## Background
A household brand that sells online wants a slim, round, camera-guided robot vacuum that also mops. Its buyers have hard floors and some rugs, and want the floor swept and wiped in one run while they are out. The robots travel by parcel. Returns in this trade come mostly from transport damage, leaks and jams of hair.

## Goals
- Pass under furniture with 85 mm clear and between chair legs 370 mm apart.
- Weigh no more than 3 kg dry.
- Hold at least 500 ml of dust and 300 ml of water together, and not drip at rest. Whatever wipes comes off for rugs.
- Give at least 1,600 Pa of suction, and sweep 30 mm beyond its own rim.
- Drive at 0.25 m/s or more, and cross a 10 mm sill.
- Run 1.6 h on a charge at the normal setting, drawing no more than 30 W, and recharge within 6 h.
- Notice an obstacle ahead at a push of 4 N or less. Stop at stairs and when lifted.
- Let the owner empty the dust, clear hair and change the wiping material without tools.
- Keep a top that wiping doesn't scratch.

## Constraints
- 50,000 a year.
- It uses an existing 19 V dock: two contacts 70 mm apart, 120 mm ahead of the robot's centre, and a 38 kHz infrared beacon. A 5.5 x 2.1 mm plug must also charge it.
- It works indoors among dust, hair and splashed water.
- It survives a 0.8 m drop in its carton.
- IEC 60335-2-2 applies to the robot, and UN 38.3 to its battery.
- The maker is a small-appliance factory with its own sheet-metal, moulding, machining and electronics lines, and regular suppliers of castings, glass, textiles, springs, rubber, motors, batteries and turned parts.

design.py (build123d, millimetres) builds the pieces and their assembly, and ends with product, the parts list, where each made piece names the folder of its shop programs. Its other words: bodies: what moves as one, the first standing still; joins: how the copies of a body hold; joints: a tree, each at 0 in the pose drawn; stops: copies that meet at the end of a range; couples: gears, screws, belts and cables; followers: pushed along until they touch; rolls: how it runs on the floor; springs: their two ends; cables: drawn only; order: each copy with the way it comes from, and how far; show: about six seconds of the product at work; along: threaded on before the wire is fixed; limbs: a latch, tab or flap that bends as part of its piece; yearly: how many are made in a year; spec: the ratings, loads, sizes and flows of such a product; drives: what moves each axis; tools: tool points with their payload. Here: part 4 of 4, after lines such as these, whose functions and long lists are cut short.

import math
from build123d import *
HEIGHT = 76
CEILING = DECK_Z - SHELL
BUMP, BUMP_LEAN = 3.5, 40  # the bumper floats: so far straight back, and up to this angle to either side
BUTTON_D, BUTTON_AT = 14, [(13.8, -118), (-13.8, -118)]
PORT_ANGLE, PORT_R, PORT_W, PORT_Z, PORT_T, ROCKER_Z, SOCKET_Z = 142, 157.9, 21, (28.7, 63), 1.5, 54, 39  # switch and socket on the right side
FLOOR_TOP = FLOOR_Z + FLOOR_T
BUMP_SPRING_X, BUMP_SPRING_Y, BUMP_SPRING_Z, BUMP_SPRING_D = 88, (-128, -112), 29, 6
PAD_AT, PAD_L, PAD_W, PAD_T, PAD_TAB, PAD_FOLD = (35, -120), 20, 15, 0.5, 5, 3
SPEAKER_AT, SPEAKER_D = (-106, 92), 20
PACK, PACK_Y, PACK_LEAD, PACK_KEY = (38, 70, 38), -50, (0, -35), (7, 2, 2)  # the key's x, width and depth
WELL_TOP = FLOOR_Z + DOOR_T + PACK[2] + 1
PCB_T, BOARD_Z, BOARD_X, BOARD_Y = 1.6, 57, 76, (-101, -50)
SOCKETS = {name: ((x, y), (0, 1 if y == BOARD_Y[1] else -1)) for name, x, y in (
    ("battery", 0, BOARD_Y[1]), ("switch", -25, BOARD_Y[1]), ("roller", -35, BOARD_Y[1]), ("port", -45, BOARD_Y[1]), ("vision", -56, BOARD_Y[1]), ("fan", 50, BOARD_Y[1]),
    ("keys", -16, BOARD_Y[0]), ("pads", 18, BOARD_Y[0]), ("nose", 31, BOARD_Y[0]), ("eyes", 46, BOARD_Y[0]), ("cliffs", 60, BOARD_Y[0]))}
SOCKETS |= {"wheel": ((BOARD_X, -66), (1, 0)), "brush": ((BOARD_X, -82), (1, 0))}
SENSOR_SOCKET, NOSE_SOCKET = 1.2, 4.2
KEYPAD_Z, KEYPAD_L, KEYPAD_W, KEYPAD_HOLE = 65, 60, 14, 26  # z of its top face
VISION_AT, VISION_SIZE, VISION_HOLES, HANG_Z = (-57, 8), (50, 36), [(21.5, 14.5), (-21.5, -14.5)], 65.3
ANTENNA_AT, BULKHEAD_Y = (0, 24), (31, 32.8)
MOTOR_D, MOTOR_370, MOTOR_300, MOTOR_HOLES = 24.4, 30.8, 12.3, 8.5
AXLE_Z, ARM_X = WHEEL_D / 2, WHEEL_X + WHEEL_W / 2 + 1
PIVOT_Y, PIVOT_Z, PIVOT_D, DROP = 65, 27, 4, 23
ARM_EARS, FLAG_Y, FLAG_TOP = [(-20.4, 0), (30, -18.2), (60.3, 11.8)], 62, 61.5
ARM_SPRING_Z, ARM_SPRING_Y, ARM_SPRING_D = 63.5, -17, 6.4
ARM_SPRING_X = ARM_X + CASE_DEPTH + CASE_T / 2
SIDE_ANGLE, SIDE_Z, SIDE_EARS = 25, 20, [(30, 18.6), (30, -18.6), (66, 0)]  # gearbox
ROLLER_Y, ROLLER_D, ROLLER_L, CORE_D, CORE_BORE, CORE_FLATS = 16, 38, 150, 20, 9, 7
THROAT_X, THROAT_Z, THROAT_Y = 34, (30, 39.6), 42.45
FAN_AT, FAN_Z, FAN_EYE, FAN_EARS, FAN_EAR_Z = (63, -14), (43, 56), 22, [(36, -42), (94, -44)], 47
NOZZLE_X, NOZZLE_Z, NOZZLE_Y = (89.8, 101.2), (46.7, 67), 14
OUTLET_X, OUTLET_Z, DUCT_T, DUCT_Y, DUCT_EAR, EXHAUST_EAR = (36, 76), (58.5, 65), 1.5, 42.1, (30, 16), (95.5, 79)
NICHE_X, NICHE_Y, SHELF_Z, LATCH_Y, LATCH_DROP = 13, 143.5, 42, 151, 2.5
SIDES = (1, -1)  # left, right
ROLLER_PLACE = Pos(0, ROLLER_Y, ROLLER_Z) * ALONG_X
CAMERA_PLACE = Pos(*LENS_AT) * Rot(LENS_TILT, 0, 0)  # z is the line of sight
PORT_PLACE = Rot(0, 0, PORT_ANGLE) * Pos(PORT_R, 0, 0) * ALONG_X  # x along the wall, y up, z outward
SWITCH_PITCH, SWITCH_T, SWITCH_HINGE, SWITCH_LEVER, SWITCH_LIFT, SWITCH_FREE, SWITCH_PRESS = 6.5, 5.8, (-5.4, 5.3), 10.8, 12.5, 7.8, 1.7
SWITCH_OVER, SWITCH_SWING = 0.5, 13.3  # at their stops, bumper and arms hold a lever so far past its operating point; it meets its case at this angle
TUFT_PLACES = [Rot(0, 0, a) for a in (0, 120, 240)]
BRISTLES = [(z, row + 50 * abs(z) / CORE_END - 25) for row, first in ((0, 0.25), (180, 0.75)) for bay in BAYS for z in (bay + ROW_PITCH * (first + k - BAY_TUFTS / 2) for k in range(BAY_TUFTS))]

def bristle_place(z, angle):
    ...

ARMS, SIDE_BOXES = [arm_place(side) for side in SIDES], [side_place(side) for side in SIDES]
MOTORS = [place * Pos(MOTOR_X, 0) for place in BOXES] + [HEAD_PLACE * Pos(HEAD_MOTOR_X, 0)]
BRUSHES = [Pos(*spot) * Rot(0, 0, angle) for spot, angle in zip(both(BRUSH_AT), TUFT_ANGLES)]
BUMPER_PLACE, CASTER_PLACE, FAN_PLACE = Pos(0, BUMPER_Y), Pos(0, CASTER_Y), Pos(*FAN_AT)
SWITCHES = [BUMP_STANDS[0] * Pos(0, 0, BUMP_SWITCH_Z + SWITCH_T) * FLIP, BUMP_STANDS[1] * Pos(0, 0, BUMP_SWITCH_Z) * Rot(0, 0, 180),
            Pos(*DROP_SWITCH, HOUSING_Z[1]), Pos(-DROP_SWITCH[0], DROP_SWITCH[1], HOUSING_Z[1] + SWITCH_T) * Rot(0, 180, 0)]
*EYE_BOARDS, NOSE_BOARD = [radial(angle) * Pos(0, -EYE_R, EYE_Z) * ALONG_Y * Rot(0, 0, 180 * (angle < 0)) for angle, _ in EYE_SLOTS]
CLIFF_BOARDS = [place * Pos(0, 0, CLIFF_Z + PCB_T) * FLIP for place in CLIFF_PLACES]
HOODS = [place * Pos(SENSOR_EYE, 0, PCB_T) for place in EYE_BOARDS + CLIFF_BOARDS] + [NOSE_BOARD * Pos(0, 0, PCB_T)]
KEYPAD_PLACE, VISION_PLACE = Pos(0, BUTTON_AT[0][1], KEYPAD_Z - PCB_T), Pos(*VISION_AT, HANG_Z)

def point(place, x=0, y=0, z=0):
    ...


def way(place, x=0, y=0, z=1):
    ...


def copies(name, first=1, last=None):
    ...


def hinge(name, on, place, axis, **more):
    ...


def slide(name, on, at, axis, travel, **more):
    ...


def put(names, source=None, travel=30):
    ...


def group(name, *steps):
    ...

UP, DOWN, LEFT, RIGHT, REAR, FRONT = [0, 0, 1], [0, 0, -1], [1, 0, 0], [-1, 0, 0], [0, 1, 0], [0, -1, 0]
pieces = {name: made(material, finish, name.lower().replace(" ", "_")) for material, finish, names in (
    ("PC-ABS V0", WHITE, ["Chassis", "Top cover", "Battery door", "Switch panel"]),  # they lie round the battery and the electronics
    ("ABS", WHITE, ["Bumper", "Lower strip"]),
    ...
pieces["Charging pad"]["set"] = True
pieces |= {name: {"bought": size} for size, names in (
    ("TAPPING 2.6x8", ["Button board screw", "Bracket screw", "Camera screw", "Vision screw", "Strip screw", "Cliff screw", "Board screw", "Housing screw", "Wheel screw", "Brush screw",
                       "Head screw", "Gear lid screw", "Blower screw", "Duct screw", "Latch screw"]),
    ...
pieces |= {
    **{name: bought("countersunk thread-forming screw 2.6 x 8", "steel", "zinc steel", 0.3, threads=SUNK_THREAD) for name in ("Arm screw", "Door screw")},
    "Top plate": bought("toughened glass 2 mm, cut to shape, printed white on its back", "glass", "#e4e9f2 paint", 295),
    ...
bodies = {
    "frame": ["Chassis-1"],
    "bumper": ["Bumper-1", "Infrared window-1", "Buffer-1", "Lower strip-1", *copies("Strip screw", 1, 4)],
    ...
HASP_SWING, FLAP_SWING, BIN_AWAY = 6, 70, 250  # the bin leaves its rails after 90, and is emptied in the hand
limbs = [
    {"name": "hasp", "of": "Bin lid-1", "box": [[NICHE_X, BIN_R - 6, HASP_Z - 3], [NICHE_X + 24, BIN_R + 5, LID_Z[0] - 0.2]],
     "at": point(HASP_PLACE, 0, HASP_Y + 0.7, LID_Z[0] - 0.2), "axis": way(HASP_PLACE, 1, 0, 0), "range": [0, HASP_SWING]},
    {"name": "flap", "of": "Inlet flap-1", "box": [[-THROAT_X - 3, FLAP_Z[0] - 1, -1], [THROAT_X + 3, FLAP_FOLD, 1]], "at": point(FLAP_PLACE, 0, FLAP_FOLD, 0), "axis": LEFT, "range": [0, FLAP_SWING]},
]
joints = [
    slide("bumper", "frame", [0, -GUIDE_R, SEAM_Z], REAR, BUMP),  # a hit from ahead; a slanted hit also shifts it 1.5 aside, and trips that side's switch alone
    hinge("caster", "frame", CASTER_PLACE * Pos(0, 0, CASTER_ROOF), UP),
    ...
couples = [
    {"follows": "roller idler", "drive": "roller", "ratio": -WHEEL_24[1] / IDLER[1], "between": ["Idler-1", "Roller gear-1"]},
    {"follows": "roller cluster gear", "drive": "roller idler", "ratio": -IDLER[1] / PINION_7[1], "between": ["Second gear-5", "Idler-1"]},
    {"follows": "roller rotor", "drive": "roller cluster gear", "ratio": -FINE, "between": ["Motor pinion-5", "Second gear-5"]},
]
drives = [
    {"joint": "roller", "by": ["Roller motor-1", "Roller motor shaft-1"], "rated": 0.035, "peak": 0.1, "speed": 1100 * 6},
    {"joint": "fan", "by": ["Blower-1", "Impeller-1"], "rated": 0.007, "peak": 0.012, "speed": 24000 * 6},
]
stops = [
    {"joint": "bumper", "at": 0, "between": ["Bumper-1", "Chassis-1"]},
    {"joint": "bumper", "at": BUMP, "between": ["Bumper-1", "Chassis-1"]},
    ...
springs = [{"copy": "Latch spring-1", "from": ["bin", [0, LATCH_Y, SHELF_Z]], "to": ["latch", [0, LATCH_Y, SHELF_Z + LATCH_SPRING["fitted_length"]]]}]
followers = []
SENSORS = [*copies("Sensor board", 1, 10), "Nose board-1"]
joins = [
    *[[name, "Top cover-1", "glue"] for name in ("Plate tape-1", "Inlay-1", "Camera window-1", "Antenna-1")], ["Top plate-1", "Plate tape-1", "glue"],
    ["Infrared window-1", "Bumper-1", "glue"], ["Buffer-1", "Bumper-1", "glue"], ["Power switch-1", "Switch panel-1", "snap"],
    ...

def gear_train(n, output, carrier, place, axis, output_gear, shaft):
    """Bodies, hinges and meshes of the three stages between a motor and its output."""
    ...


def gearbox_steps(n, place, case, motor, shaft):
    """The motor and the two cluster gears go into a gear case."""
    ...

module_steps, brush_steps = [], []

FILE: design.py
for n, (side, hand) in enumerate(zip(SIDES, ("left", "right")), 1):
    arm, wheel_name, brush, outboard, inboard = f"{hand} arm", f"{hand} wheel", f"{hand} brush", [side, 0, 0], [-side, 0, 0]
    case, lid, housing = (f"{hand.title()} {name}-1" for name in ("arm case", "arm lid", "wheel housing"))
    arm_screws, tufts = copies("Arm screw", 3 * n - 2, 3 * n), copies("Side tuft", 3 * n - 2, 3 * n)
    # wheel module
    bodies[arm] = [case, lid, f"Wheel motor-{n}", f"Axle bush-{n}", *arm_screws, *copies("Motor screw", 2 * n - 1, 2 * n), *copies("Gear pin", 2 * n - 1, 2 * n)]
    bodies[wheel_name] = [f"{name}-{n}" for name in ("Wheel", "Tyre", "Axle gear", "Wheel screw")]
    joints += [hinge(arm, "frame", Pos(side * ARM_X, PIVOT_Y, PIVOT_Z), LEFT, range=[0, DROP], lifted=True), hinge(wheel_name, arm, ARMS[n - 1], LEFT)]
    gear_train(n, wheel_name, arm, ARMS[n - 1], LEFT, f"Axle gear-{n}", f"Wheel motor shaft-{n}")
    drives.append({"joint": wheel_name, "by": [f"Wheel motor-{n}", f"Wheel motor shaft-{n}"], "rated": 0.1, "peak": 0.4, "speed": 90 * 6})
    stops += [{"joint": arm, "at": angle, "between": [case, housing]} for angle in (0, DROP)]
    springs.append({"copy": f"Arm spring-{n}", "from": [arm, [side * ARM_SPRING_X, FLAG_Y, ARM_SPRING_Z]], "to": ["frame", [side * ARM_SPRING_X, ARM_SPRING_Y, ARM_SPRING_Z]]})
    joins += [[name, case, "press"] for name in (f"Axle bush-{n}", *copies("Gear pin", 2 * n - 1, 2 * n))]
    joins += [[f"Tyre-{n}", f"Wheel-{n}", "overmould"], [f"Pivot pin-{n}", housing, "press"], [f"Microswitch-{n + 2}", housing, "glue"]]
    module_steps += [
        group(f"{hand} wheel module",
              put(housing),
              group(f"{hand} arm unit", *gearbox_steps(n, ARMS[n - 1], case, f"Wheel motor-{n}", f"Wheel motor shaft-{n}")[:5], put(f"Axle bush-{n}", outboard),
                    put(f"First gear-{n}", outboard), put(f"Second gear-{n}", outboard), put(f"Axle gear-{n}", outboard), put(lid, outboard), put(arm_screws, outboard),
                    group(f"{hand} tyred wheel", put(f"Wheel-{n}"), put(f"Tyre-{n}", inboard)), put(f"@{hand} tyred wheel", inboard), put(f"Wheel screw-{n}", inboard)),
              put(f"@{hand} arm unit", DOWN, 60), put(f"Pivot pin-{n}", outboard, 45), put(f"Arm spring-{n}", UP), put([f"Microswitch-{n + 2}", f"Switch lever-{n + 2}"], UP)),
        put(f"@{hand} wheel module", UP, 80), put(copies("Housing screw", 3 * n - 2, 3 * n), UP, 60)]
    # side brush
    bodies[brush] = [f"Brush hub-{n}", f"Brush gear-{n}", f"Brush screw-{n}", *tufts]
    joints.append(hinge(brush, "frame", BRUSHES[n - 1] * Pos(0, 0, SIDE_Z), [0, 0, -side]))
    gear_train(n + 2, brush, "frame", SIDE_BOXES[n - 1], [0, 0, -side], f"Brush gear-{n}", f"Brush motor shaft-{n}")
    drives.append({"joint": brush, "by": [f"Brush motor-{n}", f"Brush motor shaft-{n}"], "rated": 0.03, "peak": 0.1, "speed": 150 * 6})
    joins += [[name, f"Side case-{n}", "press"] for name in copies("Gear pin", 2 * n + 3, 2 * n + 4)] + [[name, f"Brush hub-{n}", "glue"] for name in tufts]
    module_steps += [
        group(f"{hand} brush gearbox", *gearbox_steps(n + 2, SIDE_BOXES[n - 1], f"Side case-{n}", f"Brush motor-{n}", f"Brush motor shaft-{n}"), put(f"Brush gear-{n}", DOWN), put(f"Side lid-{n}", DOWN)),
        put(f"@{hand} brush gearbox", UP, 60), put(copies("Side screw", 3 * n - 2, 3 * n), UP, 50)]
    brush_steps += [
        group(f"{hand} tufted hub", put(f"Brush hub-{n}"), *[put(name, way(BRUSHES[n - 1] * turn, 1, 0, 0)) for name, turn in zip(tufts, TUFT_PLACES)]),
        put(f"Felt washer-{n}", DOWN), put(f"@{hand} tufted hub", DOWN), put(f"Brush screw-{n}", DOWN)]
    # bumper spring, button, and the fittings that come in pairs
    springs.append({"copy": f"Bumper spring-{n}", "from": ["frame", [side * BUMP_SPRING_X, BUMP_SPRING_Y[1], BUMP_SPRING_Z]], "to": ["bumper", [side * BUMP_SPRING_X, BUMP_SPRING_Y[0], BUMP_SPRING_Z]]})
    bodies[f"{hand} button"] = [f"Button-{n}", f"Key plunger-{n}"]
    joints.append(slide(f"{hand} button", "frame", [*BUTTON_AT[n - 1], CEILING], DOWN, 0.25))
    joins += [[f"Key switch-{n}", "Button board-1", "solder"], [f"Microswitch-{n}", "Chassis-1", "glue"], [f"Hinge pin-{n}", "Dust bin-1", "press"],
              [f"Magnet-{n}", "Tank lid-1", "glue"], [f"Magnet-{n + 2}", "Dust bin-1", "glue"], [f"Magnet-{n}", f"Magnet-{n + 2}", "magnet"], [f"Wick-{n}", "Water tank-1", "press"]]
    joins.append([f"Charging pad-{n}", "Chassis-1", "stake"])  # its tabs are folded over
    for k, name, presser in ((n, f"{hand} bump switch", "Bumper-1"), (n + 2, f"{hand} drop switch", case)):
        bodies[name] = [f"Switch lever-{k}"]
        joints.append(hinge(name, "frame", SWITCHES[k - 1] * Pos(*SWITCH_HINGE, SWITCH_T / 2), way(SWITCHES[k - 1], z=-1), range=[0, SWITCH_SWING]))
        stops.append({"joint": name, "at": SWITCH_SWING, "between": [f"Switch lever-{k}", f"Microswitch-{k}"]})
        followers.append({"joint": name, "between": [f"Switch lever-{k}", presser], "toward": -1})


def sensor_steps(numbers, travel):
    """Each of these sensor boards gets its hood, and goes in from above."""
    return [step for n in numbers for step in (group(f"sensor {n}", put(SENSORS[n - 1]), put(f"Sensor hood-{n}", way(HOODS[n - 1]))), put(f"@sensor {n}", UP, travel))]


order = [
    put("Chassis-1"), put(copies("Charging pad", 1, 2), DOWN),
    group("caster unit", put("Caster fork-1"), put("Caster stem-1", DOWN, 40), put("Caster roller-1", DOWN), put("Caster pin-1", LEFT)),
    put("@caster unit", DOWN, 45), put("Caster clip-1", RIGHT, 8),
    put(copies("Cliff lens", 1, 4), UP, 50), *sensor_steps(range(7, 11), 50), put(copies("Cliff screw", 1, 4), UP, 50), put("Loudspeaker-1", UP, 60),
    put("Pack connector-1", DOWN, 55),
    *module_steps,
    group("roller head",
          put("Roller housing-1"),
          group("roller gearbox", put("Roller gear case-1"), put(["Roller motor-1", "Roller motor shaft-1"], LEFT), put(copies("Motor screw", 9, 10), RIGHT), put("Motor pinion-5", RIGHT),
                put(copies("Roller gear pin", 1, 2), RIGHT), put("Second gear-5", RIGHT), put("Idler-1", RIGHT), put("Roller gear-1", RIGHT), put("Roller gear lid-1", RIGHT), put("Gear lid screw-1", RIGHT)),
          put("@roller gearbox", RIGHT, 50), put(copies("Gear case screw", 1, 2), RIGHT), put("Throat seal-1", REAR)),
    put("@roller head", UP, 70), put(copies("Head screw", 1, 4), UP, 60),
    put(["Blower-1", "Impeller-1"], UP, 40), put(copies("Blower screw", 1, 2), UP), {"put": ["Exhaust duct-1"], "path": [[0, 6, 0], [0, 0, 30]]}, put("Fan seal-1", UP),
    group("sealed duct", put("Inlet duct-1"), put("Outlet seal-1", REAR)), put("@sealed duct", UP), put(copies("Duct screw", 1, 2), UP),
    *[put([f"Microswitch-{n}", f"Switch lever-{n}"], UP, 45) for n in (1, 2)], *sensor_steps([*range(1, 7), 11], 30),
    put("Main board-1", UP), put(copies("Board screw", 1, 2), UP),
    put(copies("Bumper spring", 1, 2), UP, 45),
    group("bumper shell", put("Bumper-1"), put("Infrared window-1", FRONT, 60), put("Buffer-1", FRONT, 60)),
    put("@bumper shell", UP, 70), put("Lower strip-1", DOWN), put(copies("Strip screw", 1, 4), DOWN),
    group("cassette",
          put("Dust bin-1"), put(copies("Magnet", 3, 4), DOWN), {"put": ["Inlet flap-1"], "path": [[0, 5, 0], [0, 0, 45]]},
          put("Latch spring-1", UP, 40), put("Bin latch-1", UP, 40), put("Latch washer-1", DOWN, 40), put("Latch screw-1", DOWN, 40),
          group("filter lid", put("Bin lid-1"), put("Lid gasket-1", DOWN), put("Outlet seal-2", FRONT), put("Filter mesh-1", UP),
                group("sealed filter", put("Pleated filter-1"), put("Filter seal-1", UP)), put("@sealed filter", UP),
                group("sealed cover", put("Filter cover-1"), put("Filter seal-2", DOWN)), put("@sealed cover", UP)),
          put("@filter lid", UP), put("Hinge pin-1", LEFT, 12), put("Hinge pin-2", RIGHT, 12),
          group("mop tank", put("Water tank-1"), put(copies("Wick", 1, 2), DOWN), put("Tank lid-1", UP), put(copies("Magnet", 1, 2), UP), put("Tank plug-1", UP), put("Air valve-1", UP),
                put(copies("Hook tape", 1, 2), DOWN), group("mop", put("Mop cloth-1"), put(copies("Loop tape", 1, 2), UP)), put("@mop", DOWN)),
          put("@mop tank", DOWN)),
    put("@cassette", REAR, 130),
    group("cover unit",
          put("Top cover-1"), put(copies("Button", 1, 2), DOWN),
          group("keypad", put("Button board-1"), *[put([f"Key switch-{n}", f"Key plunger-{n}"], UP) for n in (1, 2)]), put("@keypad", DOWN), put(copies("Button board screw", 1, 2), DOWN),
          group("camera unit", put("Camera bracket-1"), put("Camera-1", way(CAMERA_PLACE, z=-1)), put(copies("Camera screw", 1, 2), way(CAMERA_PLACE, z=-1))),
          put("@camera unit", DOWN), put(copies("Bracket screw", 1, 2), DOWN), put("Vision module-1", DOWN), put(copies("Vision screw", 1, 2), DOWN), put("Antenna-1", DOWN),
          group("port", put("Switch panel-1"), put(["Power switch-1", "Rocker-1"], way(PORT_PLACE)), put("Charging socket-1", way(PORT_PLACE)), put("Socket nut-1", way(PORT_PLACE, z=-1))),
          put("@port", DOWN, 45)),
    put("@cover unit", UP, 60), put(copies("Cover screw", 1, 8), DOWN, 70), put("Plate tape-1", UP), put("Top plate-1", UP), put("Inlay-1", UP), put("Camera window-1", UP),
    put("Battery pad-1", DOWN, 55), put("Battery-1", DOWN, 55), put("Battery door-1", DOWN), put(copies("Door screw", 1, 2), DOWN),
    group("roller brush",
          put("Roller core-1"), *[put(f"Roller tuft-{n}", way(ROLLER_PLACE * bristle_place(*spot))) for n, spot in enumerate(BRISTLES, 1)],
          put(copies("Roller blade", 1, 2), LEFT, ROLLER_L), put("Drive cap-1", RIGHT), put("Idle cap-1", LEFT), put("Roller pin-1", LEFT),
          group("bushed block", put("Bearing block-1"), put("Roller bush-1", RIGHT)), put("@bushed block", LEFT)),
    {"put": ["@roller brush"], "path": [[5.2, 0, 0], [0, 0, -45]]},
    group("guard unit", put("Roller guard-1"), put("Rubber lip-1", DOWN)), put("@guard unit", DOWN),
    *brush_steps,
]

# Supply rails and what hangs on them:
#   pack     14.4 V, 2900 mAh, on spring pins; 1.6 A running, 2.9 A at full suction; 5 A fuse and 10 A plugs; the side switch lies in its plus lead and cuts every drive
#   charge   19 V from the dock's pads or the side socket, through a 1.1 A fuse to a MAX1873, which holds 0.6 A and 16.8 V without the controller
#   5 V      TPS5430, 0.6 A, from the pack or from the 19 V: vision module, which feeds the camera, the antenna and the loudspeaker, and is switched off at rest
#   3.3 V    AMS1117, 0.35 A: controller, gyro, two encoders, keys, two dock receivers, eleven infrared receivers; only their emitters are pulsed
#   wheel motors     a DRV8871 bridge each, limited to 1.4 A; motor and Hall encoder share a five-core harness
#   roller, brushes  an AO3400A each, with a freewheeling diode, a shunt and a resettable fuse (1.1 A, 0.2 A); two leads to each motor
#   blower           its own driver on the pack rail, 1.5 A at most; four cores, with speed command and speed signal
#   bumper and wheel-drop switches, keys    inputs of the controller, which stops the wheels when the robot is lifted
POLES = ((1, "red"), (-1, "black"))


def socket(name, side=1, across=0, deep=2):
    """Where a lead leaves one of the main board's sockets, so far across from its middle and so deep in its plug, and which way."""
    (x, y), (u, v) = SOCKETS[name]
    return [side * (x - deep * u + across * abs(v)), y - deep * v + across * abs(u), BOARD_Z + PCB_T + 2.4], [side * u, v, 0]


def terminal(place, spot, heading):
    return point(place, *spot), way(place, *heading)


def cable(d, colour, start, end, *between, side=1, lift=0, body="frame"):
    """A cable from start to end, each a point and a direction, by way of points on the frame."""
    spots = [start[0], *[[side * x, y, z + lift] for x, y, z in between], end[0]]
    ways = [start[1], *[[round(v, 3) for v in ((Vector(b) - Vector(a)).normalized() + (Vector(c) - Vector(b)).normalized()).normalized()] for a, b, c in zip(spots, spots[1:], spots[2:])], end[1]]
    return {"d": d, "finish": f"{colour} plastic", "through": [[on, spot, heading] for on, spot, heading in zip(["frame"] * (len(spots) - 1) + [body], spots, ways)]}


def pair(width, start, end, *between, **more):
    """A harness, as its plus and minus core side by side; its signal cores run with them."""
    across, cores = Vector(start[1]).cross(Vector(UP)), {pole: [] for pole, _ in POLES}
    for on, spot, heading in cable(width, "", start, end, *between, **more)["through"]:
        across = (across - Vector(heading) * across.dot(Vector(heading))).normalized()
        for pole, core in cores.items():
            core.append([on, [round(v, 3) for v in Vector(spot) + across * pole * width / 4], heading])
    return [{"d": width / 2, "finish": f"{colour} plastic", "through": cores[pole]} for pole, colour in POLES]


def sensor_plug(place, x=SENSOR_SOCKET):
    return terminal(place, (x, 0, -2), UP)


def switch_tags(place):
    return terminal(place, (0, -4.5, SWITCH_T / 2), REAR)


def motor_tag(place, length, pole, heading):
    return point(place, 0, 8 * pole, -length - 2), heading


cables = [
    *pair(2.4, socket("fan"), terminal(FAN_PLACE, (-14.6, 0, FAN_Z[0] - 2.5), LEFT), (44, -40, 60), (26, -28, 52), (29, -18, 42)),
    cable(0.3, "#b9772b", terminal(CAMERA_PLACE, (0, 7, -10.3), REAR), terminal(VISION_PLACE, (VISION_SIZE[0] / 2, 0, -2.6), RIGHT), (-7, 13, 67), (-25, 9, 64)),
    cable(1.1, "black", terminal(VISION_PLACE, (23, 13, -PCB_T - 0.6), LEFT), ([ANTENNA_AT[0] - 12, ANTENNA_AT[1], CEILING - 0.9], LEFT)),
    *pair(2.2, socket("wheel", 1, 1), terminal(MOTORS[0], (-10.4, 0, -MOTOR_370 - 2.5), LEFT), (87, -58, 53), (88, -36, 39), (88, -3, 33), (89, 13, 32), body="left arm"),
    *pair(2.2, socket("wheel", -1, 1), terminal(MOTORS[1], (-10.4, 0, -MOTOR_370 - 2.5), LEFT), (-90, -55, 60), (-94, -13, 55), (-92, 14, 43), body="right arm"),
    *pair(1.6, socket("nose"), sensor_plug(NOSE_BOARD, NOSE_SOCKET), (28, -111, 57), (9, -132, 51)),
    # the leads to the cover lie in loops, so that they are plugged and pulled with the cover held 110 above its seat
    *pair(1.2, socket("keys"), terminal(KEYPAD_PLACE, (0, KEYPAD_W / 2 - 2, PCB_T + 2), FRONT),
          (-18, -111, 57), (-25, -127, 50), (-10, -139, 43), (11, -133, 40), (15, -112, 39), (6, -96, 43), (-4, -100, 52), (-2, -105, 62)),
    *pair(1.8, socket("vision"), terminal(VISION_PLACE, (1, -VISION_SIZE[1] / 2, -3.4), REAR),
          (-54, -43, 57), (-45, -46, 43), (-38, -43, 29), (-28, -30, 25), (-30, -13, 30), (-41, -10, 41), (-51, -19, 54), (-56, -17, 60)),
    *pair(1.4, terminal(VISION_PLACE, (-VISION_SIZE[0] / 2, 7.5, -3.4), RIGHT), ([SPEAKER_AT[0], SPEAKER_AT[1] - 6.5, FLOOR_TOP + 3.7], DOWN),
          (-95, 25, 62), (-94, 60, 62), (-93, 92, 56), (-98, 107, 42), (-103, 101, 30), (-96, 88, 27), (-97, 77, 32), (-105, 78, 30)),
]
for pole, colour in POLES:
    cables += [
        cable(1.6, colour, socket("battery", 1, -4 * pole, 8), ([PACK_LEAD[0] - 3.5 * pole, PACK_LEAD[1], WELL_TOP + 4.3], REAR), (-4 * pole, -49, 61)),
        cable(1.4, colour, socket("roller", 1, 1.25 * pole, 6), motor_tag(MOTORS[4], MOTOR_370, pole, RIGHT), (pole - 36, -45, 60), (-39, -33, 44 + 6 * pole)),
        cable(1.6, "red", socket("switch", 1, 2 * pole, 8), terminal(PORT_PLACE, (2.5 + 2.5 * pole, ROCKER_Z, -16), UP),
              (2 * pole - 25, -48, 61), (pole - 28, -38, 56), (-28, -16, 52), (-15, 17, 48), (-33, 25, 48), (-56, 13, 47), (-79, 21, 48), (-94, 39, 54), (-98, 65, 54), lift=0.9 * pole),
        cable(1.2, colour, socket("port", 1, pole), terminal(PORT_PLACE, (3 * pole, SOCKET_Z, -12.5), UP),
              (-44, -38, 60), (-37, -16, 56), (-26, 12, 54), (-39, 19, 54), (-59, 5, 53), (-81, 13, 53), (-96, 36, 49), (-96, 66, 48), (-105, 78, 42), lift=0.7 * pole),
        cable(1.2, colour, socket("pads", 1, pole), ([pole * (PAD_AT[0] - PAD_L / 2 + 2), PAD_AT[1], FLOOR_TOP + PAD_T], DOWN),
              *{1: [(20, -109, 56), (27, -119, 38)], -1: [(13, -110, 57), (-10, -122, 51), (-26, -120, 37)]}[pole]),
    ]
for n, side in enumerate(SIDES):
    cables += [
        *pair(1.2, socket("eyes", side, -1.5), sensor_plug(EYE_BOARDS[3 * n]), (47, -111, 59), (56, -125, 51), side=side),
        *pair(1.2, socket("eyes", side, 0), sensor_plug(EYE_BOARDS[3 * n + 1]), (54, -112, 61), (77, -108, 57), (98, -93, 50), side=side),
        *pair(1.2, socket("eyes", side, 1.5), sensor_plug(EYE_BOARDS[3 * n + 2]), (56, -110, 64), (81, -104, 63), (112, -57, 53), (127, -47, 50), side=side),
        *pair(1.2, socket("cliffs", side, -1.5), sensor_plug(CLIFF_BOARDS[n]), (58, -112, 53), (54, -126, 39), side=side),
        *pair(1.2, socket("cliffs", side, 0), sensor_plug(CLIFF_BOARDS[n + 2]), (64, -109, 57), (80, -104, 52), (109, -69, 45), (118, -55, 38), side=side),
        *pair(1.2, socket("cliffs", side, 1.5), switch_tags(SWITCHES[n]), (66, -106, 59), (80, -99, 48), (100, -70, 41), (107, -63, 33), side=side),
        *pair(1.2, socket("wheel", side, -4), switch_tags(SWITCHES[n + 2]), (104, -64, 60), (130, -28, 59), (130, 22, 59), side=side),
        *[cable(1, colour, socket("brush", side, pole), motor_tag(MOTORS[n + 2], MOTOR_300, pole * side, [-side, 0, 0]), (85, -75, 58), (81, -64, 53), side=side, lift=0.6 * pole) for pole, colour in POLES],
    ]

SWEEP = lambda turns: {"left brush": 360 * turns, "right brush": 360 * turns, "roller": 720 * turns, "fan": 1800 * turns}
product = {
    "name": "Slim round camera-guided robot vacuum and mop",
    "yearly": 50000,
    "pieces": pieces, "bodies": bodies, "joins": joins, "joints": joints, "stops": stops, "couples": couples, "followers": followers,
    "limbs": limbs, "springs": springs, "drives": drives, "cables": cables, "order": order,
    "rolls": {"along": FRONT, "wheels": [["left wheel", "Tyre-1"], ["right wheel", "Tyre-2"], ["caster roller", "Caster roller-1"]]},
    "tools": [{"on": "Water tank-1", "at": [0, 100, 14], "payload_kg": 0.35}],
    "show": [
        {"move": {"left button": 0.25}, "seconds": 0.2},
        {"move": {"left button": 0, "flap": FLAP_SWING}, "seconds": 0.2},
        {"move": {"roll": 300, **SWEEP(3)}, "seconds": 2, "steady": True},
        {"move": {"bumper": BUMP}, "seconds": 0.2},
        {"move": {"bumper": 0, "roll": 0, "caster": 180, **SWEEP(6)}, "seconds": 2, "steady": True},
        {"move": {"latch": LATCH_DROP, "flap": 0}, "seconds": 0.3},
        {"move": {"bin": 100}, "seconds": 0.8},
        {"move": {"bin": 0}, "seconds": 0.8},
        {"move": {"latch": 0}, "seconds": 0.2},
    ],
    "spec": {"grams": 2740, "size": [330, 330, HEIGHT], "volts": 14.4, "watts": 30, "run_hours": 1.6,
             "flows": [{"of": "air", "in": [0, THROAT_Y - 3, sum(THROAT_Z) / 2], "out": [sum(NOZZLE_X) / 2, EXHAUST_EAR[1] - 10, sum(NOZZLE_Z) / 2], "open": {"flap": FLAP_SWING}}]},
}
